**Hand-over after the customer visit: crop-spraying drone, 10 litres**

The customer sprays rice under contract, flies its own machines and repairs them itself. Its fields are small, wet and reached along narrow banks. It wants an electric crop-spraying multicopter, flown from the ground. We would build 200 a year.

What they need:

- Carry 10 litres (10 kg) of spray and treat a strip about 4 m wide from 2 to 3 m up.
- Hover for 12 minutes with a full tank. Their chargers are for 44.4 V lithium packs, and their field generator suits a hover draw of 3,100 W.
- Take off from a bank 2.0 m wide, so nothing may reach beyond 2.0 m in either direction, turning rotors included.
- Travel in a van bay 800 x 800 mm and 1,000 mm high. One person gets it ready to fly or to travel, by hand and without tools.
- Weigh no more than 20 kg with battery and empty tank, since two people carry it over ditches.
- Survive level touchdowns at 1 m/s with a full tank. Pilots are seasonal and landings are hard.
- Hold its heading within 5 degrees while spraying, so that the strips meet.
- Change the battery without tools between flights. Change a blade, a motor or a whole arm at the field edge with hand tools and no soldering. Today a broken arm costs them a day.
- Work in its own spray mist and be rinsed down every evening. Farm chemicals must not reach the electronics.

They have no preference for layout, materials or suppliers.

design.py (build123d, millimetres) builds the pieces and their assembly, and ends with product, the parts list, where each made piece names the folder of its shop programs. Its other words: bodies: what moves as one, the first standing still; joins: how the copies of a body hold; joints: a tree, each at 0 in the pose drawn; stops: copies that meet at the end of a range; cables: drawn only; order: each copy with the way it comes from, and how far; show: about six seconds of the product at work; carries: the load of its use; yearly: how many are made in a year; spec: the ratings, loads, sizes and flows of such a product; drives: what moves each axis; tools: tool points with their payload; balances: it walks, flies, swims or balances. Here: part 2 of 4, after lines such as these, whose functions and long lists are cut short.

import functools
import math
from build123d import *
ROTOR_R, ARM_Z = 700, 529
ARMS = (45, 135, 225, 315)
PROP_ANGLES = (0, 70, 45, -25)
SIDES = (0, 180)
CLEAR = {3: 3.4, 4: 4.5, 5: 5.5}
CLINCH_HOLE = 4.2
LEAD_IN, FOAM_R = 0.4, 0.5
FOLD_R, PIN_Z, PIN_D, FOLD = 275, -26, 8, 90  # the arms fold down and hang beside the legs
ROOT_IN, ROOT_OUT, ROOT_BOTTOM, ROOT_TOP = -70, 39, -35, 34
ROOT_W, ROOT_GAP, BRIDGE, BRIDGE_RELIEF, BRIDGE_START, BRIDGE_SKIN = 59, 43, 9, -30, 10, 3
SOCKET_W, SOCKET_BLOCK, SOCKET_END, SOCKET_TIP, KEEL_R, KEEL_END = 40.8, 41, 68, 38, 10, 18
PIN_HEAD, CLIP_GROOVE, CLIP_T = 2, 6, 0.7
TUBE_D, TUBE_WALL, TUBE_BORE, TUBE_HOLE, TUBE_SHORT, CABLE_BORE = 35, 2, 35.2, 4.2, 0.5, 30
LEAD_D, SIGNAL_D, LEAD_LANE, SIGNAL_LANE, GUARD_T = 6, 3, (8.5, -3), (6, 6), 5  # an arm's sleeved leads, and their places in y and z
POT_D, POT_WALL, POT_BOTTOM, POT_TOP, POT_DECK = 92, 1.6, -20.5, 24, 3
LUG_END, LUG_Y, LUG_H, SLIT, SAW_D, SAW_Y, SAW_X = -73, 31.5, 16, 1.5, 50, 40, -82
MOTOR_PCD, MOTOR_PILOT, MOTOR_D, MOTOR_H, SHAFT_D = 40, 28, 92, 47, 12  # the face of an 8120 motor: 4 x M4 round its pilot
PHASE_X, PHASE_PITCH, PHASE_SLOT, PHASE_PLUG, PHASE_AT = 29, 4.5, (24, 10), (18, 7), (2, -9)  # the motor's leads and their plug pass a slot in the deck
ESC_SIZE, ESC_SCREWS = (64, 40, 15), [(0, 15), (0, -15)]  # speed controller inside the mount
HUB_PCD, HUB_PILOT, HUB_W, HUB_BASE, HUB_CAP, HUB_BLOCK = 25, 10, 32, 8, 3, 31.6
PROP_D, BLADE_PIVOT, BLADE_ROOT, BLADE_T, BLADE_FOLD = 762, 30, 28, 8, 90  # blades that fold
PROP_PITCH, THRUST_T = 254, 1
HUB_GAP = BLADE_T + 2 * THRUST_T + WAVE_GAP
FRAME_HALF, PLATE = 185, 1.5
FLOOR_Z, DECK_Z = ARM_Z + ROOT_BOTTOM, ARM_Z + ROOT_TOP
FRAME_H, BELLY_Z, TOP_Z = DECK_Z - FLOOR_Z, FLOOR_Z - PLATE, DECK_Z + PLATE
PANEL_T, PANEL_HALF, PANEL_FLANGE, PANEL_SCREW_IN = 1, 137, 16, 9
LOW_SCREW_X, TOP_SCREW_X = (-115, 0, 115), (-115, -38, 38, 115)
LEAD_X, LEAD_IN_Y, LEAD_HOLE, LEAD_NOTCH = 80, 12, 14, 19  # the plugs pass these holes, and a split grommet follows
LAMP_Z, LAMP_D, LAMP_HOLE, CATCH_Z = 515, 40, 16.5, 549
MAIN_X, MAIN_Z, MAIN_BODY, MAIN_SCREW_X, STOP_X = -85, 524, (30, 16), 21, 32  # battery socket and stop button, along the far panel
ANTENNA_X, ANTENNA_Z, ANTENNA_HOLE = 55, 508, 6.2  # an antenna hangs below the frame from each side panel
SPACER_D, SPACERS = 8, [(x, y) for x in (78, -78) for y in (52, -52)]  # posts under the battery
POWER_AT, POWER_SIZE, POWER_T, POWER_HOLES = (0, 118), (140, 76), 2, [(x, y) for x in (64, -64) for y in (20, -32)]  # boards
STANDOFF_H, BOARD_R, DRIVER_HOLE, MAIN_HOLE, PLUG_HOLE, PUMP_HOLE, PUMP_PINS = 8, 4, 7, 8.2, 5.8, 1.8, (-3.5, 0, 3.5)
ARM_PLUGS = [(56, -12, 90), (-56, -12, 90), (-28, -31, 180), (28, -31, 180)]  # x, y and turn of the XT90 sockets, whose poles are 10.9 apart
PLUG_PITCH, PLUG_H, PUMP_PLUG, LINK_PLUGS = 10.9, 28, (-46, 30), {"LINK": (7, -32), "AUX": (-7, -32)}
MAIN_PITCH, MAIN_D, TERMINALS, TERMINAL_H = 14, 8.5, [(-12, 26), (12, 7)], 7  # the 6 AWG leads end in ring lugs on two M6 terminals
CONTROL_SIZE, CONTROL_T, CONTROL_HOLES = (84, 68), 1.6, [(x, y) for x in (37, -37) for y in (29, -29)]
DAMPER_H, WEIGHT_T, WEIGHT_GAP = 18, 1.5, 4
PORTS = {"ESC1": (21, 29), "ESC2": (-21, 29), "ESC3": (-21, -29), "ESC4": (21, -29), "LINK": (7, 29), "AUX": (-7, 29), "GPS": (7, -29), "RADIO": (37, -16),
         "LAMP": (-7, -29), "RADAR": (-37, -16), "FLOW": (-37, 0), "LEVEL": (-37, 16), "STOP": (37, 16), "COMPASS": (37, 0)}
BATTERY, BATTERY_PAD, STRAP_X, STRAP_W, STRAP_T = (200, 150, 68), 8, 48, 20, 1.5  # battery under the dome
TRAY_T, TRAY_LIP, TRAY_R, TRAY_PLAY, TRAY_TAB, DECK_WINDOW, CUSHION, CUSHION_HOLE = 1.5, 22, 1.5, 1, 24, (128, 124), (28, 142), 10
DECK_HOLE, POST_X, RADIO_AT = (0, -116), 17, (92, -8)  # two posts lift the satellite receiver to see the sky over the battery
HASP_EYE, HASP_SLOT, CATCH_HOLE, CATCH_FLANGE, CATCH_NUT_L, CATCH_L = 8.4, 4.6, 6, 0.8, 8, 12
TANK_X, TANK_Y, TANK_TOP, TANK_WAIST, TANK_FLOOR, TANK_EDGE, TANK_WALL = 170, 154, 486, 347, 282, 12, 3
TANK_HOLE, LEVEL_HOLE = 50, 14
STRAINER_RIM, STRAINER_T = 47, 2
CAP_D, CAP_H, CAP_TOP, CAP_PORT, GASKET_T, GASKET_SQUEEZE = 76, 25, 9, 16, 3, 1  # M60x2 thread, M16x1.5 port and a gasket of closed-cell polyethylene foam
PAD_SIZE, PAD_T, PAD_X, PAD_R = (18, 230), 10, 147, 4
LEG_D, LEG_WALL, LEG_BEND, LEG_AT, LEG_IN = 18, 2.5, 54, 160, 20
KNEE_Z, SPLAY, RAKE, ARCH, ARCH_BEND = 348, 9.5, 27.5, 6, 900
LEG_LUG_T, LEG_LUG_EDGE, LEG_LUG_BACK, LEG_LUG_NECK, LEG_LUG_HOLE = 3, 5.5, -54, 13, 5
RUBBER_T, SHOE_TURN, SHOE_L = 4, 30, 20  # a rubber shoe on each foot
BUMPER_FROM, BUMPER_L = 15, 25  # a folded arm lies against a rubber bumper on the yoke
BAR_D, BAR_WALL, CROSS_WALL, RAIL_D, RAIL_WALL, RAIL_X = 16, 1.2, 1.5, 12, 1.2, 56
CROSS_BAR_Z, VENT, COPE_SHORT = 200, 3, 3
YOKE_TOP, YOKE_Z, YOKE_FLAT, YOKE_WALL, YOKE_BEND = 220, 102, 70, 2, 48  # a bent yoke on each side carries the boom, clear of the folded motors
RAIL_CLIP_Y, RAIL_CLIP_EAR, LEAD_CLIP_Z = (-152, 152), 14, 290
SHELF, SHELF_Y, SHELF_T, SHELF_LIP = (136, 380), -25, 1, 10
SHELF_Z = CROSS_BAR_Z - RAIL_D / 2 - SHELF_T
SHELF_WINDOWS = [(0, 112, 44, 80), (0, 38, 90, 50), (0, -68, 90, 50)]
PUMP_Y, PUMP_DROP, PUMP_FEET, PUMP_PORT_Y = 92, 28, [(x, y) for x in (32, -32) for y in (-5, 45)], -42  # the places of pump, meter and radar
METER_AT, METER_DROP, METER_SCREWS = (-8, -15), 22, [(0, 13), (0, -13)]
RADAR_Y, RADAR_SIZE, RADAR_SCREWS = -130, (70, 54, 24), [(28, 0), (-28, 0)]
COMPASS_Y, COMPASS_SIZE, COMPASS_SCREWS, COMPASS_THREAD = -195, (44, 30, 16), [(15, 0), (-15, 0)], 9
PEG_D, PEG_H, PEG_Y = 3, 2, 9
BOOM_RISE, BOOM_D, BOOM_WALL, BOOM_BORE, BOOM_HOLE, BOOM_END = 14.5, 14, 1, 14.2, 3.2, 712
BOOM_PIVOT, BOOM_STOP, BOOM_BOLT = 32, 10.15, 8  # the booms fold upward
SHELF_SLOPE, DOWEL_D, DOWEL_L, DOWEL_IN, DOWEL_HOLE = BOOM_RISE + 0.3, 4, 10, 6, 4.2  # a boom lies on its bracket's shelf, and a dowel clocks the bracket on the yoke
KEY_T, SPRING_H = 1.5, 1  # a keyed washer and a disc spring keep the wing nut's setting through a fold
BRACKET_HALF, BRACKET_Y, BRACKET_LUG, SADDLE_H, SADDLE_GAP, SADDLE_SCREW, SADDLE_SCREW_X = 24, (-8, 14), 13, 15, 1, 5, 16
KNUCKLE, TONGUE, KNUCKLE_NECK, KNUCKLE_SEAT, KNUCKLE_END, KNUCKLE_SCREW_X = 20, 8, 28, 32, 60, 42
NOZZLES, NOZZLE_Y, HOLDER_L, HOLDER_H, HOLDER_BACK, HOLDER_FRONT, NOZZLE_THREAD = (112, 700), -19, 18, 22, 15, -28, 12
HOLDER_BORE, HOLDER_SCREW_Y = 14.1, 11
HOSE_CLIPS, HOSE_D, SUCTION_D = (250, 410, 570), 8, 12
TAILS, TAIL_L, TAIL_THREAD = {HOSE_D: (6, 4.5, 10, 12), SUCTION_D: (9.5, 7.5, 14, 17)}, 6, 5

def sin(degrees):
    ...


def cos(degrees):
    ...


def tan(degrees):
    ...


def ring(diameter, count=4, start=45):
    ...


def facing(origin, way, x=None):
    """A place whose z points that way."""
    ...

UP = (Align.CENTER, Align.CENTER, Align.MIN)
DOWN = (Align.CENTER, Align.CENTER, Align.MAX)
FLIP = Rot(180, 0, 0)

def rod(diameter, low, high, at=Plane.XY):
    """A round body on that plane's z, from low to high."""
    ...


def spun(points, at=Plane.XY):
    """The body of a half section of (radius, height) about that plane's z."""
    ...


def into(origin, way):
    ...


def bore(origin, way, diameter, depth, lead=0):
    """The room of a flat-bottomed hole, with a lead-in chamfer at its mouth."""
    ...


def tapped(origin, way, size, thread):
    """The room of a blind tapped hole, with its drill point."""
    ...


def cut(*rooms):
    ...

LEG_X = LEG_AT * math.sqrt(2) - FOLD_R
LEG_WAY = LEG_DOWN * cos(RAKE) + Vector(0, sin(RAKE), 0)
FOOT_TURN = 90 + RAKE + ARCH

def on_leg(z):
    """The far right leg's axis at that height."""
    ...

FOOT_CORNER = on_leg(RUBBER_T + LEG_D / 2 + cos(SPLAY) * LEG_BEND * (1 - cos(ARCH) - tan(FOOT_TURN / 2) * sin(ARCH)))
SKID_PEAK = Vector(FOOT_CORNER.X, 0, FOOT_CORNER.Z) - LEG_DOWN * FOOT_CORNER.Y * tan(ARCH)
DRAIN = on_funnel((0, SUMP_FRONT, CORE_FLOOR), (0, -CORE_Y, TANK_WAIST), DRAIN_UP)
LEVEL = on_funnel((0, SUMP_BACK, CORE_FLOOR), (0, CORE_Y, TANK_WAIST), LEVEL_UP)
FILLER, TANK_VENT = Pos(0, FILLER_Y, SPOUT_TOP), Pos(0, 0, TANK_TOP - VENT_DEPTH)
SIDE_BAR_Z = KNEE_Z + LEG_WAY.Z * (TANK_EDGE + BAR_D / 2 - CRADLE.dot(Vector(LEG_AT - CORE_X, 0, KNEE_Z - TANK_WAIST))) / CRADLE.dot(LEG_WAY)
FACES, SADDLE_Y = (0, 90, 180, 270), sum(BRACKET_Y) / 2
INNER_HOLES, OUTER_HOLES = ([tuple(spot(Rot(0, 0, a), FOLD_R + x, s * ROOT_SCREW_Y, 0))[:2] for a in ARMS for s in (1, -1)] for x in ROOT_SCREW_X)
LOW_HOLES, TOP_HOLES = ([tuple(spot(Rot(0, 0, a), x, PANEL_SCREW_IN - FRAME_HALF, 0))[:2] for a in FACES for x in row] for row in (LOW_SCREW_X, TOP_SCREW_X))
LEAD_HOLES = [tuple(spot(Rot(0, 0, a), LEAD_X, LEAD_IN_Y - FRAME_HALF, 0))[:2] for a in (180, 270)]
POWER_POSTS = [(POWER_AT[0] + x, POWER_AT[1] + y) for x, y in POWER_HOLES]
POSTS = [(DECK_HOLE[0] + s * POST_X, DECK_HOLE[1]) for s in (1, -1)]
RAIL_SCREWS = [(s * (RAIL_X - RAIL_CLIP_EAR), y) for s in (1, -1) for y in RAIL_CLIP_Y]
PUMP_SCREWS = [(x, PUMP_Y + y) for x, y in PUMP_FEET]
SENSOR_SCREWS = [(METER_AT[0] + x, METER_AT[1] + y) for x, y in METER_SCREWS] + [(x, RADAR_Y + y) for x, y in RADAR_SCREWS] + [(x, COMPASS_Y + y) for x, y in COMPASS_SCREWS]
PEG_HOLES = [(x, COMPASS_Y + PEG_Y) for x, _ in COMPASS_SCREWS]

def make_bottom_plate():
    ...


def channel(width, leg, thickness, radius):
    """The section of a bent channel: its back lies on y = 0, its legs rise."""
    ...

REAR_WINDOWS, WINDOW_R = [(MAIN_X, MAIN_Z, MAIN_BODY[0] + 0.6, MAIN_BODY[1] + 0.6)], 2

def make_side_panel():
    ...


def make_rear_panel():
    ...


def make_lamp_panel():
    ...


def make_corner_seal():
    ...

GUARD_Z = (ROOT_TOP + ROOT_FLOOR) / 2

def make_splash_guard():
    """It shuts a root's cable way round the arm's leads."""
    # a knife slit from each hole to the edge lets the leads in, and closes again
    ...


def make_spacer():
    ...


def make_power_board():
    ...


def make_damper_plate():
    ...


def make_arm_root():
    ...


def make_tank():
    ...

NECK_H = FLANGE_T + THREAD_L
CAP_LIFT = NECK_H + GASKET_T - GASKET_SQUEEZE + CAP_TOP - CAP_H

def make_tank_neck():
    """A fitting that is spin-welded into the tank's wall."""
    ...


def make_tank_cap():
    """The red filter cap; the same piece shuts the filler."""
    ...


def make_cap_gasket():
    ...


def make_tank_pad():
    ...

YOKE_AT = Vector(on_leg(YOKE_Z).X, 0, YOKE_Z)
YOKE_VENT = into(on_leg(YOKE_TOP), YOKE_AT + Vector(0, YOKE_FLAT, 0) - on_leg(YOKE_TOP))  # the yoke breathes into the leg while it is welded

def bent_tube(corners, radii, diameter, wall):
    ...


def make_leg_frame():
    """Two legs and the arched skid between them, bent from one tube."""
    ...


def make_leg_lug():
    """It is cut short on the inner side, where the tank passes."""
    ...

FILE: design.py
def open_ring(tube, wall):
    """The section of a rubber profile that springs over a tube; its mouth faces +y."""
    with BuildSketch(mode=Mode.PRIVATE) as section:
        Circle(tube / 2 + wall)
        Circle(tube / 2, mode=Mode.SUBTRACT)
        Rectangle(0.8 * tube, tube, align=(Align.CENTER, Align.MIN), mode=Mode.SUBTRACT)
    return section.sketch


def make_foot_shoe():
    """The foot's bend ends at its origin, and the skid runs on along x."""
    with BuildPart() as shoe:
        with BuildLine(Plane.XZ) as path:
            Line((SHOE_L, 0), (0, 0))
            CenterArc((0, LEG_BEND), LEG_BEND, -90, -SHOE_TURN)
        with BuildSketch(Plane.YZ.offset(SHOE_L)):
            add(open_ring(LEG_D, RUBBER_T))
        sweep(path=path.line)
    return shoe.part


def make_arm_bumper():
    """It lies along z, its back toward x."""
    with BuildPart() as bumper:
        with BuildSketch(Plane.XY.offset(BUMPER_FROM)):
            add(open_ring(BAR_D, RUBBER_T), rotation=90)
        extrude(amount=BUMPER_L)
    return bumper.part


YOKE_END = on_leg(YOKE_TOP) - YOKE_AT
YOKE_COPES = [into((YOKE_END.X, s * YOKE_END.Y, YOKE_END.Z), (LEG_WAY.X, s * LEG_WAY.Y, LEG_WAY.Z)) for s in (1, -1)]
YOKE_DOWEL = into((0, SADDLE_Y, 0), (0, 0, 1))


def yoke_corners():
    knee = Vector(0, YOKE_FLAT, 0)
    half = [YOKE_END - (YOKE_END - knee).normalized() * COPE_SHORT, knee]
    return [Vector(p.X, -p.Y, p.Z) for p in half] + half[::-1]


def make_boom_yoke():
    """It lies in the plane of its two legs."""
    with BuildPart() as yoke:
        add(bent_tube(yoke_corners(), (YOKE_BEND, YOKE_BEND), BAR_D, YOKE_WALL))
        cut(*[rod(LEG_D, -30, 30, axis) for axis in YOKE_COPES], rod(DOWEL_HOLE, 0, BAR_D, YOKE_DOWEL))
    return yoke.part


def bar_data(kind):
    """A coped bar along x: diameter, wall, half its span, and the way and diameter of the tube that its +x end meets."""
    return {"side": (BAR_D, BAR_WALL, on_leg(SIDE_BAR_Z).Y, Vector(LEG_WAY.Y, -LEG_WAY.X, LEG_WAY.Z), LEG_D),
            "cross": (BAR_D, CROSS_WALL, on_leg(CROSS_BAR_Z).X, LEG_WAY, LEG_D),
            "rail": (RAIL_D, RAIL_WALL, on_leg(CROSS_BAR_Z).Y, Vector(0, 1, 0), BAR_D)}[kind]


def bar_copes(kind):
    _, _, half, way, _ = bar_data(kind)
    return [into((s * half, 0, 0), (s * way.X, way.Y, way.Z)) for s in (1, -1)]


def coped_bar(kind):
    diameter, wall, half, _, met = bar_data(kind)
    with BuildPart() as bar:
        add(rod(diameter, COPE_SHORT - half, half - COPE_SHORT, Plane.YZ))
        cut(rod(diameter - 2 * wall, -half, half, Plane.YZ))
        cut(*[rod(met, -30, 30, axis) for axis in bar_copes(kind)])
        cut(bore((0, 0, -diameter), (0, 0, 1), VENT, diameter))
    return bar.part


def make_side_bar():
    return coped_bar("side")


def make_cross_bar():
    return coped_bar("cross")


def make_rail():
    return coped_bar("rail")


def make_pump_tray():
    with BuildPart() as tray:
        with BuildSketch(Plane.XZ):
            add(channel(SHELF[0], SHELF_LIP, SHELF_T, SHELF_T))
        extrude(amount=SHELF[1] / 2, both=True)
        with BuildSketch(Plane.XY.shift_origin((0, -SHELF_Y, 0))):
            for x, y, wide, long in SHELF_WINDOWS:
                with Locations((x, y)):
                    RectangleRounded(wide, long, 8)
            with Locations(*RAIL_SCREWS, *PUMP_SCREWS):
                Circle(CLEAR[4] / 2)
            with Locations(*SENSOR_SCREWS, *PEG_HOLES):
                Circle(CLEAR[3] / 2)
        extrude(amount=SHELF_T, mode=Mode.SUBTRACT)
    return tray.part


# ================================================================ booms
LUG_FACE = TONGUE / 2 + THRUST_T
SADDLE_SCREWS = [(s * SADDLE_SCREW_X, SADDLE_Y) for s in (1, -1)]
BRACKET_R, BRACKET_THREAD, KNUCKLE_EYE, KEY_D, KEY_R = 4.5, 8, BOOM_BOLT + 0.1, 20, 3
DOWEL_DRILL, DOWEL_DRILLED = DOWEL_D - 0.2, DOWEL_IN + 1  # the drill goes deeper than the reamer


def knuckle_room():
    """Its sloping shelf stops the boom at the spraying angle, and its wall stops it upright."""
    shelf = [(x, BOOM_PIVOT - BOOM_STOP / cos(SHELF_SLOPE) + x * tan(SHELF_SLOPE)) for x in (-BOOM_STOP, 2 * BRACKET_HALF)]
    with BuildSketch(mode=Mode.PRIVATE) as room:
        Polygon(*shelf, *[(x, 2 * BOOM_PIVOT + BRACKET_LUG) for x, _ in shelf[::-1]], align=None)
        fillet(room.vertices(), BRACKET_R)
    return room.sketch


def make_boom_bracket():
    """It is clamped on the yoke, which runs along y through its origin."""
    low, top = SADDLE_GAP / 2, BOOM_PIVOT + BRACKET_LUG
    with BuildPart() as bracket:
        with BuildSketch(Plane.XZ.offset(-BRACKET_Y[1])) as outline:
            with Locations((0, low)):
                Rectangle(2 * BRACKET_HALF, top - low, align=(Align.CENTER, Align.MIN))
            fillet(outline.vertices().group_by(Axis.Y)[-1], 8)
            Circle(BAR_D / 2, mode=Mode.SUBTRACT)
        extrude(amount=BRACKET_Y[1] - BRACKET_Y[0])
        with BuildSketch(Plane.XZ.offset(-LUG_FACE)):
            add(knuckle_room())
        extrude(amount=LUG_FACE - BRACKET_Y[0], mode=Mode.SUBTRACT)
        cut(bore((0, BRACKET_Y[1], BOOM_PIVOT), (0, -1, 0), BOOM_BOLT, BRACKET_Y[1]))
        cut(*[tapped((x, y, low), (0, 0, 1), SADDLE_SCREW, BRACKET_THREAD) for x, y in SADDLE_SCREWS])
        cut(rod(DOWEL_D, 0, BAR_D / 2 + DOWEL_IN, YOKE_DOWEL), rod(DOWEL_DRILL, 0, BAR_D / 2 + DOWEL_DRILLED, YOKE_DOWEL))
    return bracket.part


def make_key_washer():
    """Its flat lies against the bracket's wall, so that the boom cannot turn the wing nut."""
    with BuildPart() as washer:
        with BuildSketch() as plan:
            Rectangle(KEY_D / 2, KEY_D, align=(Align.MAX, Align.CENTER))
            fillet(plan.vertices().group_by(Axis.X)[0], KEY_R)
            Circle(KEY_D / 2)
            Circle(BOOM_BOLT / 2 + 0.2, mode=Mode.SUBTRACT)
        extrude(amount=KEY_T)
    return washer.part


def make_boom_saddle():
    with BuildPart() as saddle:
        with BuildSketch(Plane.XZ.offset(-BRACKET_Y[1])) as outline:
            with Locations((0, -SADDLE_GAP / 2)):
                Rectangle(2 * BRACKET_HALF, SADDLE_H - SADDLE_GAP / 2, align=(Align.CENTER, Align.MAX))
            fillet(outline.vertices().group_by(Axis.Y)[0], 3)
            Circle(BAR_D / 2, mode=Mode.SUBTRACT)
        extrude(amount=BRACKET_Y[1] - BRACKET_Y[0])
        cut(*[bore((x, y, -SADDLE_H), (0, 0, 1), CLEAR[SADDLE_SCREW], SADDLE_H) for x, y in SADDLE_SCREWS])
    return saddle.part


def make_boom_knuckle():
    half = KNUCKLE / 2
    with BuildPart() as knuckle:
        add(rod(KNUCKLE, -half, KNUCKLE_NECK, Plane.YZ))
        with BuildSketch(Plane.XZ):
            Circle(half)
            Rectangle(KNUCKLE_NECK, KNUCKLE + 2, align=(Align.MIN, Align.CENTER))
        extrude(amount=TONGUE / 2, both=True, mode=Mode.INTERSECT)
        add(rod(KNUCKLE, KNUCKLE_NECK, KNUCKLE_END, Plane.YZ))
        cut(bore((KNUCKLE_END, 0, 0), (-1, 0, 0), BOOM_BORE, KNUCKLE_END - KNUCKLE_SEAT, LEAD_IN))
        cut(bore((0, -half, 0), (0, 1, 0), KNUCKLE_EYE, KNUCKLE), bore((KNUCKLE_SCREW_X, -half, 0), (0, 1, 0), CLEAR[3], KNUCKLE))
    return knuckle.part


BOOM_START = KNUCKLE_SEAT + TUBE_SHORT


def make_boom_tube():
    with BuildPart() as tube:
        add(rod(BOOM_D, BOOM_START, BOOM_END, Plane.YZ))
        cut(rod(BOOM_D - 2 * BOOM_WALL, BOOM_START, BOOM_END, Plane.YZ))
        cut(bore((KNUCKLE_SCREW_X, -BOOM_D, 0), (0, 1, 0), BOOM_HOLE, 2 * BOOM_D))
    return tube.part


def make_nozzle_holder():
    """The boom runs through it aslant, so that the nozzle hangs plumb; a screw across the slit holds it where it is put."""
    with BuildPart() as holder:
        with BuildSketch():
            with Locations((0, HOLDER_FRONT)):
                RectangleRounded(HOLDER_L, HOLDER_BACK - HOLDER_FRONT, 3, align=(Align.CENTER, Align.MIN))
            with Locations((0, NOZZLE_Y)):
                Circle(NOZZLE_THREAD / 2, mode=Mode.SUBTRACT)
        extrude(amount=HOLDER_H / 2, both=True)
        cut(rod(HOLDER_BORE, -HOLDER_L, HOLDER_L, into((0, 0, 0), (cos(BOOM_RISE), 0, sin(BOOM_RISE)))))
        Box(HOLDER_L, HOLDER_BACK, SLIT, align=(Align.CENTER, Align.MIN, Align.CENTER), mode=Mode.SUBTRACT)
        cut(bore((0, HOLDER_SCREW_Y, 0), (0, 0, 1), CLEAR[3], HOLDER_H), bore((0, HOLDER_SCREW_Y, 0), (0, 0, -1), 3, HOLDER_H))
    return holder.part


# ================================================================ standard parts
CAP_HEADS = {3: (5.5, 2.5), 4: (7, 3), 5: (8.5, 4), 8: (13, 6)}
BUTTON_HEADS = {3: (5.7, 1.65, 2), 4: (7.6, 2.2, 2.5), 5: (9.5, 2.75, 3), 6: (10.5, 3.3, 4)}
LOCKNUTS = {3: (5.5, 2.4, 4), 4: (7, 3.2, 5), 5: (8, 4.7, 6.2)}
WING_H, CLIP_STRIP, DAMPER_THREAD = 10.4, 1, 5


def hexagon(flats, low, high):
    with BuildPart(mode=Mode.PRIVATE) as prism:
        with BuildSketch(Plane.XY.offset(low)):
            RegularPolygon(flats / 2, 6, major_radius=False)
        extrude(amount=high - low)
    return prism.part


@functools.cache
def cap_screw(size, length):
    (head, key), r = CAP_HEADS[size], size / 2
    with BuildPart() as screw:
        add(spun([(0, size), (0.45 * head, size), (head / 2, 0.9 * size), (head / 2, 0), (r, 0), (r, 0.12 * size - length), (0.76 * r, -length), (0, -length)]))
        cut(hexagon(key, 0.45 * size, size))
    return screw.part


@functools.cache
def button_screw(size, length):
    (head, high, key), r = BUTTON_HEADS[size], size / 2
    with BuildPart() as screw:
        with BuildSketch(Plane.XZ):
            with BuildLine():
                Polyline((0.64 * key, high), (0, high), (0, -length), (0.76 * r, -length), (r, 0.12 * size - length), (r, 0), (head / 2, 0), (head / 2, 0.15 * high))
                RadiusArc((head / 2, 0.15 * high), (0.64 * key, high), -0.6 * head)
            make_face()
        revolve(axis=Axis.Z)
        cut(hexagon(key, 0.35 * high, high))
    return screw.part


@functools.cache
def locknut(size):
    flats, metal, high = LOCKNUTS[size]
    with BuildPart() as nut:
        add([hexagon(flats, 0, metal), spun([(0, metal), (0.47 * flats, metal), (0.4 * flats, high), (0, high)])])
        cut(rod(size, 0, high))
    return nut.part


@functools.cache
def collar(hole, *steps):
    """Washers, sheet nuts, bushes and grommets: steps of (diameter, from, to) round one hole."""
    with BuildPart() as piece:
        add([rod(*step) for step in steps])
        cut(rod(hole, -100, 100))
    return piece.part


def make_pin_clip():
    with BuildPart() as clip:
        with BuildSketch():
            Circle(6)
            Circle(CLIP_GROOVE / 2, mode=Mode.SUBTRACT)
            Rectangle(7, 5.2, align=(Align.MIN, Align.CENTER), mode=Mode.SUBTRACT)
        extrude(amount=CLIP_T)
    return clip.part


def make_wing_nut():
    with BuildPart() as nut:
        add(spun([(0, 0), (8, 0), (6.4, WING_H), (0, WING_H)]))
        with BuildSketch(Plane.XZ):
            for s in (1, -1):
                Polygon(*[(s * x, z) for x, z in ((5, 2.6), (7.4, 3.8), (20, 18.4), (13.6, 20.8), (5, WING_H))][::s], align=None)
        extrude(amount=1.6, both=True)
        cut(rod(BOOM_BOLT, 0, WING_H))
    return nut.part


def o_ring(inside, cord):
    with BuildPart() as seal:
        Torus((inside + cord) / 2, cord / 2)
    return seal.part


def make_boom_spring():
    """A disc spring, pressed three quarters flat."""
    with BuildPart() as disc:
        add(spun([(4.1, 0.1), (8, 0), (8, SPRING_H - 0.1), (4.1, SPRING_H)]))
    return disc.part


def make_boom_dowel():
    r = DOWEL_D / 2
    with BuildPart() as pin:
        add(spun([(0, 0), (r - LEAD_IN, 0), (r, LEAD_IN), (r, DOWEL_L - LEAD_IN), (r - LEAD_IN, DOWEL_L), (0, DOWEL_L)]))
    return pin.part


def make_rail_clip():
    """It hooks over the rail, which runs along y through its origin; its ear lies toward -x."""
    r = RAIL_D / 2
    with BuildPart() as clip:
        with BuildSketch(Plane.XZ):
            Circle(r + CLIP_STRIP)
            Rectangle(r + CLIP_STRIP, r, align=(Align.MAX, Align.MAX))
            with Locations((0, -r)):
                Rectangle(RAIL_CLIP_EAR + 5, CLIP_STRIP, align=(Align.MAX, Align.MIN))
            Circle(r, mode=Mode.SUBTRACT)
            Rectangle(2 * r, 2 * r, align=(Align.CENTER, Align.MAX), mode=Mode.SUBTRACT)
        extrude(amount=5, both=True)
        cut(bore((-RAIL_CLIP_EAR, 0, -r), (0, 0, 1), CLEAR[4], CLIP_STRIP))
    return clip.part


def make_catch_screw():
    with BuildPart() as screw:
        add(spun([(0, 9.5), (7.6, 9.5), (8, 9.1), (8, 6), (4, 6), (4, 0), (2, 0), (2, 0.5 - CATCH_L), (1.5, -CATCH_L), (0, -CATCH_L)]))
    return screw.part


def thin_nut(size, flats, high):
    with BuildPart() as nut:
        add(hexagon(flats, 0, high))
        cut(rod(size, 0, high))
    return nut.part


def tail(hose, tip, root, at):
    """A screw fitting's spigot and thread on that plane's z, from its body to its tip."""
    spigot, _, size, _ = TAILS[hose]
    return spun([(0, root), (size / 2, root), (size / 2, tip - TAIL_L), (spigot / 2, tip - TAIL_L), (spigot / 2, tip), (0, tip)], at)


def union_nut(hose):
    """It squeezes the hose on the spigot, whose tip is at its origin."""
    _, _, size, flats = TAILS[hose]
    with BuildPart() as nut:
        add(hexagon(flats, -TAIL_L - TAIL_THREAD, 0))
        cut(rod(size, -TAIL_L - TAIL_THREAD, -TAIL_L), rod(hose, -TAIL_L, 0))
    return nut.part


# ================================================================ bought units
BEARING_D, BEARING_W, BEARING_Z, MOTOR_THREAD, BELL_THREAD = 24, 6, (1, 27), 8.5, 11  # the motor's inside
CORE_R, CORE_Z, SLOTS, POLES, MAGNET_R, BELL_Z = (29, 32, 40.6), (14, 34), 36, 42, (41, 44), 39


def make_motor_base():
    seat, (low, high) = BEARING_D / 2, BEARING_Z
    with BuildPart() as base:
        add(spun([(seat, -2), (MOTOR_PILOT / 2, -2), (MOTOR_PILOT / 2, 0), (MOTOR_D / 2 - 1, 0), (MOTOR_D / 2, 1), (MOTOR_D / 2, 3), (25, 3), (24, 10), (15, 10), (15, 21), (27, 21), (27, CORE_Z[0]),
                  (CORE_R[0], CORE_Z[0]), (CORE_R[0], CORE_Z[1]), (27, CORE_Z[1]), (27, 23), (15, 23), (15, high + BEARING_W), (seat, high + BEARING_W), (seat, high), (10.5, high),
                  (10.5, low + BEARING_W), (seat, low + BEARING_W)]))
        cut(*[bore((x, y, 0), (0, 0, 1), 4, MOTOR_THREAD) for x, y in ring(MOTOR_PCD)])
    return base.part


def make_stator_core():
    with BuildPart() as core:
        with BuildSketch(Plane.XY.offset(CORE_Z[0])):
            Circle(CORE_R[1])
            with PolarLocations(CORE_R[1] - 1, SLOTS):
                Rectangle(CORE_R[2] - CORE_R[1] + 1, 2.4, align=(Align.MIN, Align.CENTER))
            Circle(CORE_R[0], mode=Mode.SUBTRACT)
        extrude(amount=CORE_Z[1] - CORE_Z[0])
    return core.part


def make_stator_winding():
    middle, tall = sum(CORE_Z) / 2, CORE_Z[1] - CORE_Z[0]
    with BuildPart() as winding:
        add(collar(2 * CORE_R[1] + 4, (2 * CORE_R[1] + 9, CORE_Z[0] - 4.5, CORE_Z[0] - 2)))
        with PolarLocations(CORE_R[1] + 3.8, SLOTS):
            with Locations((0, 0, middle)):
                Box(7, 5.2, tall + 6)
                Box(7, 2.4, tall, mode=Mode.SUBTRACT)
    return winding.part


def make_magnet_ring():
    with BuildPart() as rim:
        add(collar(2 * MAGNET_R[1], (MOTOR_D, 4, BELL_Z)))
        with PolarLocations(MAGNET_R[0], POLES):
            with Locations((0, 0, sum(CORE_Z) / 2)):
                Box(MAGNET_R[1] - MAGNET_R[0] + 0.5, 5, CORE_Z[1] - CORE_Z[0] + 2, align=(Align.MIN, Align.CENTER, Align.CENTER))
    return rim.part


def make_motor_bell():
    shaft, seat = SHAFT_D / 2, BEARING_Z[1] + BEARING_W
    with BuildPart() as bell:
        add(spun([(0, MOTOR_H + 4), (HUB_PILOT / 2 - 0.5, MOTOR_H + 4), (HUB_PILOT / 2 - 0.02, MOTOR_H + 3.5), (HUB_PILOT / 2 - 0.02, MOTOR_H), (19, MOTOR_H), (20, MOTOR_H - 2), (MOTOR_D / 2 - 2, BELL_Z + 4),
                  (MOTOR_D / 2, BELL_Z + 2), (MOTOR_D / 2, BELL_Z), (MAGNET_R[1], BELL_Z), (MAGNET_R[1], BELL_Z - 2), (MAGNET_R[0], BELL_Z - 2), (MAGNET_R[0], BELL_Z + 1.5), (18, BELL_Z + 3),
                  (18, seat + 1.5), (7.5, seat + 1.5), (7.5, seat), (shaft, seat), (shaft, 1), (shaft - 0.5, 1), (shaft - 0.5, 0), (shaft, 0), (shaft, -1.5), (0, -1.5)]))
        with BuildSketch(Plane.XY.offset(BELL_Z)):
            with PolarLocations(31, 8):
                SlotOverall(17, 13, rotation=90)
        extrude(amount=MOTOR_H, mode=Mode.SUBTRACT)
        cut(*[bore((x, y, MOTOR_H), (0, 0, -1), 4, BELL_THREAD) for x, y in ring(HUB_PCD)])
    return bell.part


def block(size, corner, low=0):
    with BuildPart(mode=Mode.PRIVATE) as case:
        with BuildSketch(Plane.XY.offset(low)):
            RectangleRounded(size[0], size[1], corner)
        extrude(amount=size[2])
    return case.part


def keyed(long, wide, low, high):
    """The body of a plug, keyed by the bevels of one end."""
    with BuildPart(mode=Mode.PRIVATE) as plug:
        with BuildSketch(Plane.XY.offset(low)) as plan:
            Rectangle(long, wide)
            chamfer(plan.vertices().group_by(Axis.X)[0], wide / 4)
        extrude(amount=high - low)
    return plug.part


PHASE_NOSE, PHASE_GRIP, PHASE_WALL, PHASE_PIN = 10, 10, 1, 3.5
PHASE_LANES = (-PHASE_PITCH, 0, PHASE_PITCH)
PHASE_SOCKET = facing((*PHASE_AT, ESC_SIZE[2] + PHASE_WALL + PHASE_PLUG[1] / 2), (-1, 0, 0), (0, 1, 0))


def make_speed_controller():
    with BuildPart() as case:
        add([block(ESC_SIZE, 5), PHASE_SOCKET * block((*[size + 2 * PHASE_WALL for size in PHASE_PLUG], PHASE_NOSE + 4), 0.5, -PHASE_NOSE - 4)])
        cut(PHASE_SOCKET * keyed(*PHASE_PLUG, -PHASE_NOSE, 0), *[bore((x, y, 0), (0, 0, 1), 3, 8) for x, y in ESC_SCREWS])
        add([PHASE_SOCKET * bore((x, 0, -PHASE_NOSE), (0, 0, 1), PHASE_PIN, PHASE_NOSE - 2) for x in PHASE_LANES])
    return case.part


def make_phase_plug():
    with BuildPart() as plug:
        add(keyed(*PHASE_PLUG, -PHASE_NOSE, PHASE_GRIP))
        cut(*[bore((x, 0, -PHASE_NOSE), (0, 0, 1), PHASE_PIN - 0.04, PHASE_NOSE) for x in PHASE_LANES])
    return plug.part


# each unit under the tank has a sealed round socket, M8 or M12
SOCKET_L, ROUND_PLUG_L = 6, 20
PUMP_INLET, METER_INLET = facing((0, 61, -PUMP_DROP), (0, 1, 0)), facing((0, -18, -12), (0, -1, 0))
RADAR_INLET, LEVEL_INLET = facing((-RADAR_SIZE[0] / 2, 0, -12), (-1, 0, 0)), Pos(0, 0, 6)
COMPASS_INLET = facing((-COMPASS_SIZE[0] / 2, 0, -10), (-1, 0, 0))


def round_plug(size):
    r = size / 2
    with BuildPart() as plug:
        add(spun([(r, 0), (r + 1.2, 0), (r + 1.2, 12), (r - 1, ROUND_PLUG_L), (0, ROUND_PLUG_L), (0, SOCKET_L), (r, SOCKET_L)]))
    return plug.part


PUMP_AXIS = Plane((0, 0, -PUMP_DROP), x_dir=(1, 0, 0), z_dir=(0, 1, 0))
PUMP_HALF, PUMP_FOOT = 38, 3
PUMP_PORTS = {hose: into((0, PUMP_PORT_Y, -PUMP_DROP), (s, 0, 0)) for hose, s in ((SUCTION_D, 1), (HOSE_D, -1))}


def make_pump():
    """Diaphragm pump of 123 x 76 x 52: head with its ports, eccentric case with its vent, motor, foot."""
    with BuildPart() as pump:
        add(spun([(0, -14), (23, -14), (23, 57), (19, 61), (0, 61)], PUMP_AXIS))
        with BuildSketch(PUMP_AXIS.offset(-56)):
            RectangleRounded(48, 48, 10)
        extrude(amount=42)
        add(rod(30, -62, -56, PUMP_AXIS))
        with Locations((0, 20, 0)):
            Box(2 * PUMP_HALF, 64, PUMP_FOOT, align=DOWN)
            Box(20, 64, 8, align=DOWN)
        add([rod(12, -1, SOCKET_L, Plane(PUMP_INLET)), *[tail(hose, PUMP_HALF, 0, port) for hose, port in PUMP_PORTS.items()]])
        cut(*[rod(TAILS[hose][1], 0, PUMP_HALF, port) for hose, port in PUMP_PORTS.items()], rod(30, PUMP_PORT_Y - 6, PUMP_PORT_Y + 6, PUMP_AXIS))
        cut(spun([(0, -30), (14, -30), (14, -16), (3, -16), (3, -8), (14, -8), (14, 44), (3, 44), (3, 52), (0, 52)], PUMP_AXIS))
        cut(*[bore((x, y, 0), (0, 0, -1), CLEAR[4], PUMP_FOOT) for x, y in PUMP_FEET], bore((0, -23, -PUMP_DROP), (0, 0, -1), 2, PUMP_DROP))
    return pump.part


def make_pump_rotor():
    with BuildPart() as rotor:
        add([rod(5.94, -27, 51.8, PUMP_AXIS), rod(27, -7.8, 43.8, PUMP_AXIS), rod(18, -28, -18, PUMP_AXIS.shift_origin((1.5, 0, -PUMP_DROP)))])
    return rotor.part


METER_HALF, METER_SEAT, TEE_X, TEE_ARM, TEE_SEAT = 27, 15, 40, 19, 7
METER_AXIS = into((0, 0, -METER_DROP), (1, 0, 0))


def make_flow_meter():
    """Both its ports are push-in sockets for 8 mm tube."""
    with BuildPart() as meter:
        add([rod(36, -METER_DROP - 10, 0), rod(14, -METER_HALF, METER_HALF, METER_AXIS), rod(8, -2, SOCKET_L, Plane(METER_INLET))])
        cut(rod(5, -METER_HALF, METER_HALF, METER_AXIS), rod(22, -METER_DROP - 5, -METER_DROP + 5))
        cut(rod(HOSE_D, METER_SEAT, METER_HALF, METER_AXIS), rod(HOSE_D, -METER_HALF, -METER_SEAT, METER_AXIS))
        cut(*[bore((x, y, 0), (0, 0, -1), 3, 9) for x, y in METER_SCREWS])
    return meter.part


def make_hose_tee():
    branch = into((TEE_X, 0, -METER_DROP), (0, 0, -1))
    with BuildPart() as tee:
        add([rod(HOSE_D, METER_SEAT, TEE_X, METER_AXIS), rod(14, METER_HALF + 3, TEE_X + TEE_ARM, METER_AXIS), rod(13, 0, TEE_ARM, branch)])
        cut(rod(5.5, 0, TEE_X + TEE_ARM, METER_AXIS), rod(5, 0, TEE_ARM, branch))
        cut(rod(HOSE_D, TEE_X + TEE_SEAT, TEE_X + TEE_ARM, METER_AXIS), rod(HOSE_D, TEE_SEAT, TEE_ARM, branch))
    return tee.part


def make_radar():
    with BuildPart() as radar:
        add(block(RADAR_SIZE, 8, -RADAR_SIZE[2]))
        fillet(radar.edges().group_by(Axis.Z)[0], 5)
        add(rod(8, 0, SOCKET_L, Plane(RADAR_INLET)))
        cut(*[bore((x, y, 0), (0, 0, -1), 3, 9) for x, y in RADAR_SCREWS])
    return radar.part


def make_compass():
    """A potted three-axis magnetometer; its screws are austenitic, and the tray and gear round it aluminium."""
    with BuildPart() as compass:
        add(block(COMPASS_SIZE, 4, -COMPASS_SIZE[2]))
        with Locations(*[(x, PEG_Y) for x, _ in COMPASS_SCREWS]):
            Cylinder(PEG_D / 2, PEG_H, align=UP)
        chamfer(compass.edges().group_by(Axis.Z)[-1], LEAD_IN)
        add(rod(8, 0, SOCKET_L, Plane(COMPASS_INLET)))
        cut(*[bore((x, y, 0), (0, 0, -1), 3, COMPASS_THREAD) for x, y in COMPASS_SCREWS])
    return compass.part


def make_level_switch():
    with BuildPart() as switch:
        add([spun([(0, 6), (6, 6), (6, 4), (9, 4), (9, 2), (5, 2), (5, -9), (0, -14)]), rod(8, 0, SOCKET_L, Plane(LEVEL_INLET))])
    return switch.part

def tank_grommet():
    neck, barb = LEVEL_HOLE / 2 + 0.4, -TANK_WALL - 0.2
    with BuildPart() as seal:
        add(spun([(4.6, 2), (9, 2), (9, 0), (neck, 0), (neck, barb), (neck + 0.4, barb), (neck - 1, barb - 2.5), (4.6, barb - 2.5)]))
    return seal.part


def make_strainer():
    # a ribbed basket; the mesh in its windows is left out
    rim, deep = STRAINER_RIM / 2, 36
    with BuildPart() as basket:
        add(spun([(19.5, 0), (rim, 0), (rim, -STRAINER_T), (21, -STRAINER_T), (17, -deep), (0, -deep), (0, 1.5 - deep), (15.7, 1.5 - deep)]))
        with Locations((0, 0, -12), (0, 0, -27)):
            with PolarLocations(19, 6):
                Box(14, 13, 12, mode=Mode.SUBTRACT)
    return basket.part


ELBOW_H, ELBOW_L = 14, 30
ELBOW_SIDE = into((0, 0, ELBOW_H), (1, 0, 0))


def make_outlet_elbow():
    with BuildPart() as elbow:
        add([rod(CAP_PORT, -8, 0), hexagon(20, 0, 5), rod(16, 5, ELBOW_H + 8), tail(SUCTION_D, ELBOW_L, 0, ELBOW_SIDE)])
        cut(rod(9, -8, ELBOW_H + 5), rod(TAILS[SUCTION_D][1], 0, ELBOW_L, ELBOW_SIDE))
    return elbow.part


def make_breather():
    with BuildPart() as breather:
        add(spun([(0, 8), (7, 8), (9, 7), (9, 2), (5, 2), (5, -7), (4.4, -8), (0, -8)]))
        cut(rod(6, -8, 6), rod(2, -10, 10, into((0, 0, 4.5), (1, 0, 0))))
    return breather.part


def make_cap_plug():
    with BuildPart() as plug:
        add([rod(CAP_PORT, -8, 0), hexagon(20, 0, 4)])
    return plug.part


NOZZLE_TOP, NOZZLE_VALVE, NOZZLE_FOOT, NOZZLE_ARM = 23, -26, -46, 22
NOZZLE_FLANK = into((0, 0, NOZZLE_VALVE), (-1, 0, 0))


def nozzle_body(inlet):
    """Anti-drip valve on the outer side; the inboard nozzle takes the hose at its flank and passes it on at the top."""
    # the hexagon is the lock nut that sets the body's heading, drawn as one with it
    seat, valve = -HOLDER_H / 2, into((0, 0, NOZZLE_VALVE), (0, -1, 0))
    with BuildPart() as body:
        add([tail(HOSE_D, NOZZLE_TOP, 0, Plane.XY), rod(NOZZLE_THREAD, seat, -seat - 1), hexagon(16, seat - 4, seat), rod(14, NOZZLE_FOOT, seat), rod(12.5, 0, 14, valve)])
        add(spun([(0, 12), (10, 12), (10, 21), (8.5, 23), (0, 23)], valve))
        if inlet:
            add(tail(HOSE_D, NOZZLE_ARM, 0, NOZZLE_FLANK))
            cut(rod(4, 0, NOZZLE_ARM, NOZZLE_FLANK))
        cut(rod(TAILS[HOSE_D][1], NOZZLE_FOOT, NOZZLE_TOP))
    return body.part


def make_tee_nozzle():
    return nozzle_body(True)


def make_end_nozzle():
    return nozzle_body(False)


def make_nozzle_cap():
    with BuildPart() as cap:
        add(spun([(7, 8), (11, 8), (11, -4), (7, -7), (4.5, -7), (4, -12), (0.6, -12), (0.6, -9), (2.25, -6), (2.25, 0), (7, 0)]))
        with GridLocations(26, 1, 2, 1):
            with Locations((0, 0, 2)):
                Box(7, 3, 11)
        with Locations((0, 0, -12)):
            Box(10, 0.8, 3, mode=Mode.SUBTRACT)
    return cap.part


def clip_eye(tube):
    return -(tube + HOSE_D) / 2 - 1.5


def twin_clip(tube, mouth):
    """An open ring springs over a tube along x; a hose or cables snap through the mouth of the eye beside it."""
    with BuildPart() as clip:
        with BuildSketch(Plane.YZ):
            for y, diameter, mode in ((0, tube + 2.6, Mode.ADD), (clip_eye(tube), HOSE_D + 3, Mode.ADD), (0, tube, Mode.SUBTRACT), (clip_eye(tube), HOSE_D + 0.4, Mode.SUBTRACT)):
                with Locations((y, 0)):
                    Circle(diameter / 2, mode=mode)
            Rectangle(tube, 0.85 * tube, align=(Align.MIN, Align.CENTER), mode=Mode.SUBTRACT)
            with Locations((clip_eye(tube), 0)):
                Rectangle(HOSE_D, mouth, align=(Align.MAX, Align.CENTER), mode=Mode.SUBTRACT)
        extrude(amount=4, both=True)
    return clip.part


def make_damper():
    """A hollow ball of soft silicone between two threaded bosses."""
    ball, wall = 6.5, 0.8
    with BuildPart() as damper:
        with Locations((0, 0, DAMPER_H / 2)):
            Sphere(ball)
            Sphere(ball - wall, mode=Mode.SUBTRACT)
        add([rod(7, 0, DAMPER_THREAD), rod(7, DAMPER_H - DAMPER_THREAD, DAMPER_H)])
        cut(rod(3, 0, DAMPER_H))
    return damper.part


def make_battery():
    with BuildPart() as pack:
        add(block(BATTERY, 6))
        fillet(pack.edges().group_by(Axis.Z)[-1], 4)
    return pack.part


STRAP_H, STRAP_LAP = PLATE + TRAY_T + BATTERY_PAD + BATTERY[2], 135


def make_strap():
    """A loop of 466 round battery, tray and deck; its tail turns in the buckle and laps back over the top."""
    half = BATTERY[1] / 2
    with BuildPart() as strap:
        with BuildSketch(Plane.YZ):
            with Locations((0, STRAP_H / 2)):
                RectangleRounded(BATTERY[1] + 2 * STRAP_T, STRAP_H + 2 * STRAP_T, STRAP_T + 0.5)
                RectangleRounded(BATTERY[1], STRAP_H, 0.5, mode=Mode.SUBTRACT)
            with Locations((2 - half, STRAP_H + STRAP_T)):
                Rectangle(STRAP_LAP, STRAP_T, align=(Align.MIN, Align.MIN))
        extrude(amount=STRAP_W / 2, both=True)
        with Locations((0, 2 - half + STRAP_LAP, STRAP_H)):
            Box(STRAP_W + 6, 12, 3 * STRAP_T, align=UP)
    return strap.part


MAIN_FOOT, MAIN_MOUTH, MAIN_TOP, MAIN_KEY, MAIN_NOSE = -13, 8, 30, (26, 12), 12
MAIN_POLES = [(s * MAIN_PITCH / 2, 0) for s in (1, -1)]


def make_battery_socket():
    with BuildPart() as socket:
        add([block((*MAIN_BODY, MAIN_MOUTH - MAIN_FOOT), WINDOW_R, MAIN_FOOT), block((2 * MAIN_SCREW_X + 10, MAIN_BODY[1] + 4, 7), 4, -7)])
        cut(keyed(*MAIN_KEY, MAIN_MOUTH - MAIN_NOSE, MAIN_MOUTH), *[bore((s * MAIN_SCREW_X, 0, 0), (0, 0, -1), 3, 7) for s in (1, -1)])
        add([bore((x, y, MAIN_MOUTH - MAIN_NOSE), (0, 0, 1), 8, MAIN_NOSE - 2) for x, y in MAIN_POLES])
    return socket.part


def make_battery_plug():
    """The bevels of its nose let it in one way round only."""
    with BuildPart() as plug:
        add([keyed(*MAIN_BODY, MAIN_MOUTH, MAIN_TOP), keyed(*MAIN_KEY, MAIN_MOUTH - MAIN_NOSE, MAIN_MOUTH)])
        cut(*[bore((x, y, MAIN_MOUTH - MAIN_NOSE), (0, 0, 1), 8, MAIN_NOSE) for x, y in MAIN_POLES])
    return plug.part


RING_T, RING_L = 1.5, 32


def make_ring_lug():
    with BuildPart() as lug:
        with BuildSketch():
            with Locations((4, 0)):
                SlotCenterToCenter(8, 12)
            Circle(3.2, mode=Mode.SUBTRACT)
        extrude(amount=RING_T)
        add(spun([(0, 10), (3, 10), (MAIN_D / 2, 14), (MAIN_D / 2, RING_L), (0, RING_L)], into((0, 0, MAIN_D / 2 - 0.5), (1, 0, 0))))
    return lug.part


def keyed_plug(long, wide, high):
    """A plug in its socket on a board."""
    with BuildPart() as plug:
        add(keyed(long, wide, 0, high))
    return plug.part


SIGNAL_H, PUMP_PLUG_H, GPS_D, GPS_H, GPS_FOOT, RADIO_SIZE, LAMP_H, LAMP_TAIL = 8, 16, 50, 15, 4, (50, 34, 14), 14, 11
STOP_BEZEL, STOP_TAIL, ANTENNA_OUT, ANTENNA_TAIL, ANTENNA_L = 6, 24, 10, 7, 100


def make_gps():
    with BuildPart() as puck:
        add(rod(GPS_D, 0, GPS_H))
        fillet(puck.edges().group_by(Axis.Z)[-1], 7)
        for s in (1, -1):
            cut(bore((s * POST_X, 0, 0), (0, 0, 1), CLEAR[4], GPS_FOOT), bore((s * POST_X, 0, GPS_FOOT), (0, 0, 1), 8, GPS_H))
    return puck.part


def make_radio():
    with BuildPart() as radio:
        add(block(RADIO_SIZE, 3))
    return radio.part


def make_antenna():
    """Its stud lies along z, and its whip along -y."""
    with BuildPart() as antenna:
        add([rod(6, -ANTENNA_TAIL, 0), rod(10, 0, ANTENNA_OUT + 5), spun([(0, 0), (4, 0), (2.5, ANTENNA_L), (0, ANTENNA_L)], into((0, 0, ANTENNA_OUT), (0, -1, 0)))])
    return antenna.part


def make_stop_switch():
    with BuildPart() as switch:
        add(spun([(0, STOP_BEZEL), (10, STOP_BEZEL), (10, 0), (8, 0), (8, -LAMP_TAIL), (7, -LAMP_TAIL), (7, -STOP_TAIL), (0, -STOP_TAIL)]))
    return switch.part


def make_stop_button():
    with BuildPart() as button:
        add(spun([(0, 0), (6, 0), (6, 4), (12, 4), (12, 9), (8, 12), (0, 13)]))
    return button.part


def make_lamp():
    with BuildPart() as lamp:
        add(rod(LAMP_D, 0, LAMP_H))
        fillet(lamp.edges().group_by(Axis.Z)[-1], LAMP_H - 3)
        add(rod(16, -LAMP_TAIL, 0))
    return lamp.part


def make_boom_plug():
    with BuildPart() as plug:
        add(spun([(0, 2.5), (5.5, 2.5), (BOOM_D / 2, 1), (BOOM_D / 2, 0), (BOOM_D / 2 - BOOM_WALL + 0.02, 0), (BOOM_D / 2 - BOOM_WALL + 0.02, -7), (5.2, -8), (4.4, -8), (4.4, 0), (0, 0)]))
    return plug.part


# ================================================================ where everything stands
def level(points, z, turn=Location()):
    return [Pos(x, y, z) * turn for x, y in points]


def on_flank(x, y):
    return abs(x) > abs(y)


def each(places, *within):
    return [place * inner for place in places for inner in within or (Location(),)]


TO_X, TO_Y, FROM_Y = Rot(0, 90, 0), Rot(-90, 0, 0), Rot(90, 0, 0)


def on_panel(k, x, z):
    """A place on a panel's outer face, its z outward and its y up."""
    return Rot(0, 0, FACES[k]) * Pos(x, -FRAME_HALF, z) * FROM_Y


def corners_of(origin, way, x):
    """A place at the far right leg, and its mirror images at the other three, in the order of the arms."""
    return [facing(*[Vector(v.X * math.copysign(1, cos(a)), v.Y * math.copysign(1, sin(a)), v.Z) for v in (origin, way, x)]) for a in ARMS]


FOLDS = [Rot(0, 0, a) * Pos(FOLD_R, 0, ARM_Z) for a in ARMS]
PIN_SIDES = each(FOLDS, Pos(0, SOCKET_W / 2, PIN_Z) * TO_Y, Pos(0, -SOCKET_W / 2, PIN_Z) * FROM_Y)
WEBS = each(FOLDS, *[Pos(LEG_X, s * ROOT_W / 2, ROOT_TOP - FRAME_H / 2) * turn for s, turn in ((1, TO_Y), (-1, FROM_Y))])
MOUNTS = each(FOLDS, Pos(ROTOR_R - FOLD_R, 0, 0))
MOTORS = each(MOUNTS, Pos(0, 0, POT_TOP))
ROTORS = [motor * Rot(0, 0, prop - arm) for motor, prop, arm in zip(MOTORS, PROP_ANGLES, ARMS)]
HUBS = each(ROTORS, Pos(0, 0, MOTOR_H))
PIVOTS = each(HUBS, *[Rot(0, 0, a) * Pos(BLADE_PIVOT, 0, HUB_BASE + THRUST_T + BLADE_T / 2) for a in SIDES])
SLEEVES = each(PIVOTS, Pos(0, 0, -THRUST_T - BLADE_T / 2))
HUB_TOP = HUB_BASE + HUB_GAP + HUB_CAP
PANELS = [Rot(0, 0, a) * Pos(0, -FRAME_HALF, FLOOR_Z + FRAME_H / 2) for a in FACES]
PANEL_NUTS = [Pos(x, PANEL_SCREW_IN, up * (FRAME_H / 2 - PANEL_T)) * Rot(90 + 90 * up, 0, 0) for up, row in ((-1, LOW_SCREW_X), (1, TOP_SCREW_X)) for x in row]
POWER = Pos(*POWER_AT, BELLY_Z + STANDOFF_H)
WEIGHT = Pos(0, 0, FLOOR_Z + DAMPER_H)
CONTROL = WEIGHT * Pos(0, 0, WEIGHT_T + WEIGHT_GAP)
PLUGS = [POWER * Pos(x, y, POWER_T) * Rot(0, 0, turn) for x, y, turn in ARM_PLUGS]
RINGS = each([POWER], *level(TERMINALS, POWER_T + TERMINAL_H))
PORT_PLACES = {name: CONTROL * Pos(x, y, CONTROL_T) * Rot(0, 0, 90 * on_flank(x, y)) for name, (x, y) in PORTS.items()}
LINKS, PUMP_SOCKET = {name: POWER * Pos(x, y, POWER_T) for name, (x, y) in LINK_PLUGS.items()}, POWER * Pos(*PUMP_PLUG, POWER_T)
BATTERY_Z = TOP_Z + TRAY_T + BATTERY_PAD
TURNED = [Rot(0, 0, a) for a in SIDES]
LAMP, STOP, MAIN = on_panel(0, 0, LAMP_Z), on_panel(2, STOP_X, MAIN_Z), on_panel(2, MAIN_X, MAIN_Z) * Pos(0, 0, -PANEL_T)
CATCHES, ANTENNAS = [on_panel(k, 0, CATCH_Z) for k in (0, 2)], [on_panel(k, ANTENNA_X, ANTENNA_Z) for k in (1, 3)]
GPS, RADIO = Pos(*DECK_HOLE, TOP_Z + FRAME_H), Pos(*RADIO_AT, FLOOR_Z)
SKID_WAY = (SKID_PEAK - FOOT_CORNER).normalized()
SHOES = corners_of(FOOT_CORNER + SKID_WAY * LEG_BEND * tan(FOOT_TURN / 2), SKID_WAY * SKID_WAY.dot(LEG_WAY) - LEG_WAY, SKID_WAY)
BUMPERS = corners_of(YOKE_VENT.origin, YOKE_VENT.z_dir, Vector(cos(SPLAY), 0, sin(SPLAY)))
NECKS = [DRAIN, FILLER]
BRACKETS = each(TURNED, Pos(YOKE_AT))
RAIL_CLIPS = each(TURNED, *level([(RAIL_X, y) for y in RAIL_CLIP_Y], CROSS_BAR_Z))
LEAD_CLIP = TURNED[1] * facing(on_leg(LEAD_CLIP_Z), Vector(1, 0, 0).cross(LEG_WAY), LEG_WAY)  # on the near left leg, its eye outboard
BOOMS = each(BRACKETS, Pos(0, 0, BOOM_PIVOT) * Rot(0, -BOOM_RISE, 0))
HOLDERS = each(BOOMS, *[Pos(x, 0, 0) * Rot(0, BOOM_RISE, 0) for x in NOZZLES])
SPRAYS = each(HOLDERS, Pos(0, NOZZLE_Y, 0))
PUMP, METER, RADAR, COMPASS = Pos(0, PUMP_Y, SHELF_Z), Pos(*METER_AT, SHELF_Z), Pos(0, RADAR_Y, SHELF_Z), Pos(0, COMPASS_Y, SHELF_Z)
ELBOW = DRAIN * Pos(0, 0, CAP_LIFT + CAP_H)
INLETS = [RADAR * RADAR_INLET, METER * METER_INLET, LEVEL * LEVEL_INLET, COMPASS * COMPASS_INLET]
PUMP_TIPS = {hose: PUMP * Location(port.offset(PUMP_HALF)) for hose, port in PUMP_PORTS.items()}
SUCTION_TIPS = [ELBOW * Location(ELBOW_SIDE.offset(ELBOW_L)), PUMP_TIPS[SUCTION_D]]
HOSE_TIPS = [PUMP_TIPS[HOSE_D], *[tip for inner, outer in (SPRAYS[:2], SPRAYS[2:]) for tip in (inner * Location(NOZZLE_FLANK.offset(NOZZLE_ARM)), *each([inner, outer], Pos(0, 0, NOZZLE_TOP)))]]
BOOM_AXES = each(BRACKETS, Pos(0, -LUG_FACE, BOOM_PIVOT) * FROM_Y)


def placed(places, piece):
    return [place * piece for place in places]


if __name__ == "__main__":
    cap, neck, tee_nozzle = make_tank_cap(), make_tank_neck(), make_tee_nozzle()
    thrust_washer, small_washer = collar(8.2, (20, 0, THRUST_T)), collar(3.2, (7, 0, 0.5))
    signal_plug, grommet, panel_nut = keyed_plug(9.9, 4.5, SIGNAL_H), tank_grommet(), thin_nut(16, 22, 5)
    assembly = Compound(children=[
        *placed(TURNED, make_leg_frame()),  # Leg frame
        *placed(each(FOLDS, Pos(0, 0, ROOT_BOTTOM - PLATE - LEG_LUG_T)), make_leg_lug()),  # Leg lug
        *placed(SHOES, make_foot_shoe()),  # Foot shoe
        *placed(each(TURNED, Pos(on_leg(SIDE_BAR_Z).X, 0, SIDE_BAR_Z) * Rot(0, 0, 90)), make_side_bar()),  # Side bar
        *placed(BRACKETS, make_boom_yoke()),  # Boom yoke
        *placed(BUMPERS, make_arm_bumper()),  # Arm bumper
        *placed(each(TURNED, Pos(0, on_leg(CROSS_BAR_Z).Y, CROSS_BAR_Z)), make_cross_bar()),  # Cross bar
        *placed(each(TURNED, Pos(RAIL_X, 0, CROSS_BAR_Z) * Rot(0, 0, 90)), make_rail()),  # Rail
        Pos(0, SHELF_Y, SHELF_Z) * make_pump_tray(),  # Pump tray-1
        *placed(RAIL_CLIPS, make_rail_clip()),  # Rail clip
        LEAD_CLIP * twin_clip(LEG_D, 2.4),  # Lead clip-1
        *placed(level(RAIL_SCREWS, SHELF_Z + SHELF_T + CLIP_STRIP), button_screw(4, 8)),  # Rail screw
        *placed(level(RAIL_SCREWS, SHELF_Z, FLIP), locknut(4)),  # Rail nut
        PUMP * make_pump(),  # Pump-1
        PUMP * make_pump_rotor(),  # Pump rotor-1
        *placed(level(PUMP_SCREWS, SHELF_Z + SHELF_T), button_screw(4, 10)),  # Pump screw
        *placed(level(PUMP_SCREWS, SHELF_Z - PUMP_FOOT, FLIP), locknut(4)),  # Pump nut
        METER * make_flow_meter(),  # Flow meter-1
        METER * make_hose_tee(),  # Hose tee-1
        RADAR * make_radar(),  # Radar-1
        COMPASS * make_compass(),  # Compass-1
        *placed(level(SENSOR_SCREWS, SHELF_Z + SHELF_T), button_screw(3, 8)),  # Sensor screw
        Location() * make_tank(),  # Tank-1
        *placed(NECKS, neck),  # Tank neck
        *placed(each(NECKS, Pos(0, 0, NECK_H)), make_strainer()),  # Strainer
        *placed(each(NECKS, Pos(0, 0, NECK_H - GASKET_SQUEEZE)), make_cap_gasket()),  # Cap gasket
        *placed(each(NECKS, Pos(0, 0, CAP_LIFT)), cap),  # Tank cap
        ELBOW * make_outlet_elbow(),  # Outlet elbow-1
        FILLER * Pos(0, 0, CAP_LIFT + CAP_H) * make_cap_plug(),  # Cap plug-1
        TANK_VENT * grommet,  # Breather seal-1
        TANK_VENT * make_breather(),  # Breather-1
        LEVEL * grommet,  # Level seal-1
        LEVEL * make_level_switch(),  # Level switch-1
        *placed(INLETS, round_plug(8)),  # Sensor plug
        PUMP * PUMP_INLET * round_plug(12),  # Pump connector-1
        *placed(SUCTION_TIPS, union_nut(SUCTION_D)),  # Suction nut
        *placed(HOSE_TIPS, union_nut(HOSE_D)),  # Hose nut
        Pos(0, 0, BELLY_Z) * make_bottom_plate(),  # Bottom plate-1
        *placed(each(TURNED, Pos(PAD_X, 0, BELLY_Z - PAD_T)), make_tank_pad()),  # Tank pad
        *placed(FOLDS, make_arm_root()),  # Arm root
        *placed(level(INNER_HOLES + SPACERS, BELLY_Z, FLIP), button_screw(4, 10)),  # Floor screw
        *placed(level(OUTER_HOLES, BELLY_Z - LEG_LUG_T, FLIP), cap_screw(4, 12)),  # Leg bolt
        *placed(WEBS, make_corner_seal()),  # Corner seal
        *placed(each(FOLDS, facing((LEG_X - GUARD_T / 2, 0, GUARD_Z), (1, 0, 0), (0, 1, 0))), make_splash_guard()),  # Splash guard
        PANELS[0] * make_lamp_panel(),  # Lamp panel-1
        *placed(PANELS[1::2], make_side_panel()),  # Side panel
        PANELS[2] * make_rear_panel(),  # Rear panel-1
        *placed(each(PANELS, *PANEL_NUTS), collar(3, (CLINCH_HOLE, -0.9, 0), (6.3, 0, 1.5))),  # Panel nut
        *placed(level(LOW_HOLES, BELLY_Z, FLIP), button_screw(3, 6)),  # Low panel screw
        *placed(level(TOP_HOLES, TOP_Z), button_screw(3, 6)),  # Top panel screw
        *placed(CATCHES, collar(4, (CATCH_HOLE, -CATCH_NUT_L, 0), (9, 0, CATCH_FLANGE), (8, -PANEL_T - 1.2, -PANEL_T))),  # Catch nut
        LAMP * make_lamp(),  # Lamp-1
        LAMP * Pos(0, 0, -PANEL_T) * FLIP * panel_nut,  # Lamp nut-1
        STOP * make_stop_switch(),  # Stop switch-1
        STOP * Pos(0, 0, STOP_BEZEL) * make_stop_button(),  # Stop button-1
        STOP * Pos(0, 0, -PANEL_T) * FLIP * panel_nut,  # Switch nut-1
        *placed(ANTENNAS, make_antenna()),  # Antenna
        *placed(each(ANTENNAS, Pos(0, 0, -PANEL_T) * FLIP), thin_nut(6, 10, 3)),  # Antenna nut
        *placed(level(LEAD_HOLES, BELLY_Z) + [Pos(*DECK_HOLE, DECK_Z)], collar(7, (LEAD_HOLE, 0, PLATE), (LEAD_HOLE + 3, -1.5, 0), (LEAD_HOLE + 3, PLATE, PLATE + 1.5))),  # Grommet
        *placed(level(SPACERS, FLOOR_Z) + level(POSTS, TOP_Z), make_spacer()),  # Spacer
        *placed(level(POWER_POSTS, BELLY_Z), collar(3, (CLINCH_HOLE, 0, STANDOFF_H))),  # Standoff
        POWER * make_power_board(),  # Power board-1
        *placed(each([POWER], *level(POWER_HOLES, POWER_T)), button_screw(3, 6)),  # Board screw
        *placed(RINGS, collar(6, (12, -TERMINAL_H, 0), (MAIN_HOLE - 0.2, -TERMINAL_H - POWER_T, 0))),  # Board terminal
        *placed(RINGS, make_ring_lug()),  # Ring lug
        *placed(each(RINGS, Pos(0, 0, RING_T)), button_screw(6, 8)),  # Terminal screw
        *placed(PLUGS, keyed_plug(21, 10.3, PLUG_H)),  # Arm plug
        PUMP_SOCKET * keyed_plug(12, 5.4, PUMP_PLUG_H),  # Pump plug-1
        *placed([*LINKS.values(), *PORT_PLACES.values()], signal_plug),  # Signal plug
        *placed(level(CONTROL_HOLES, FLOOR_Z), make_damper()),  # Damper
        *placed(level(CONTROL_HOLES, BELLY_Z, FLIP), button_screw(3, 6)),  # Damper screw
        WEIGHT * make_damper_plate(),  # Damper plate-1
        *placed(each([WEIGHT], *level(CONTROL_HOLES, WEIGHT_T)), collar(3.2, (6, 0, WEIGHT_GAP))),  # Board spacer
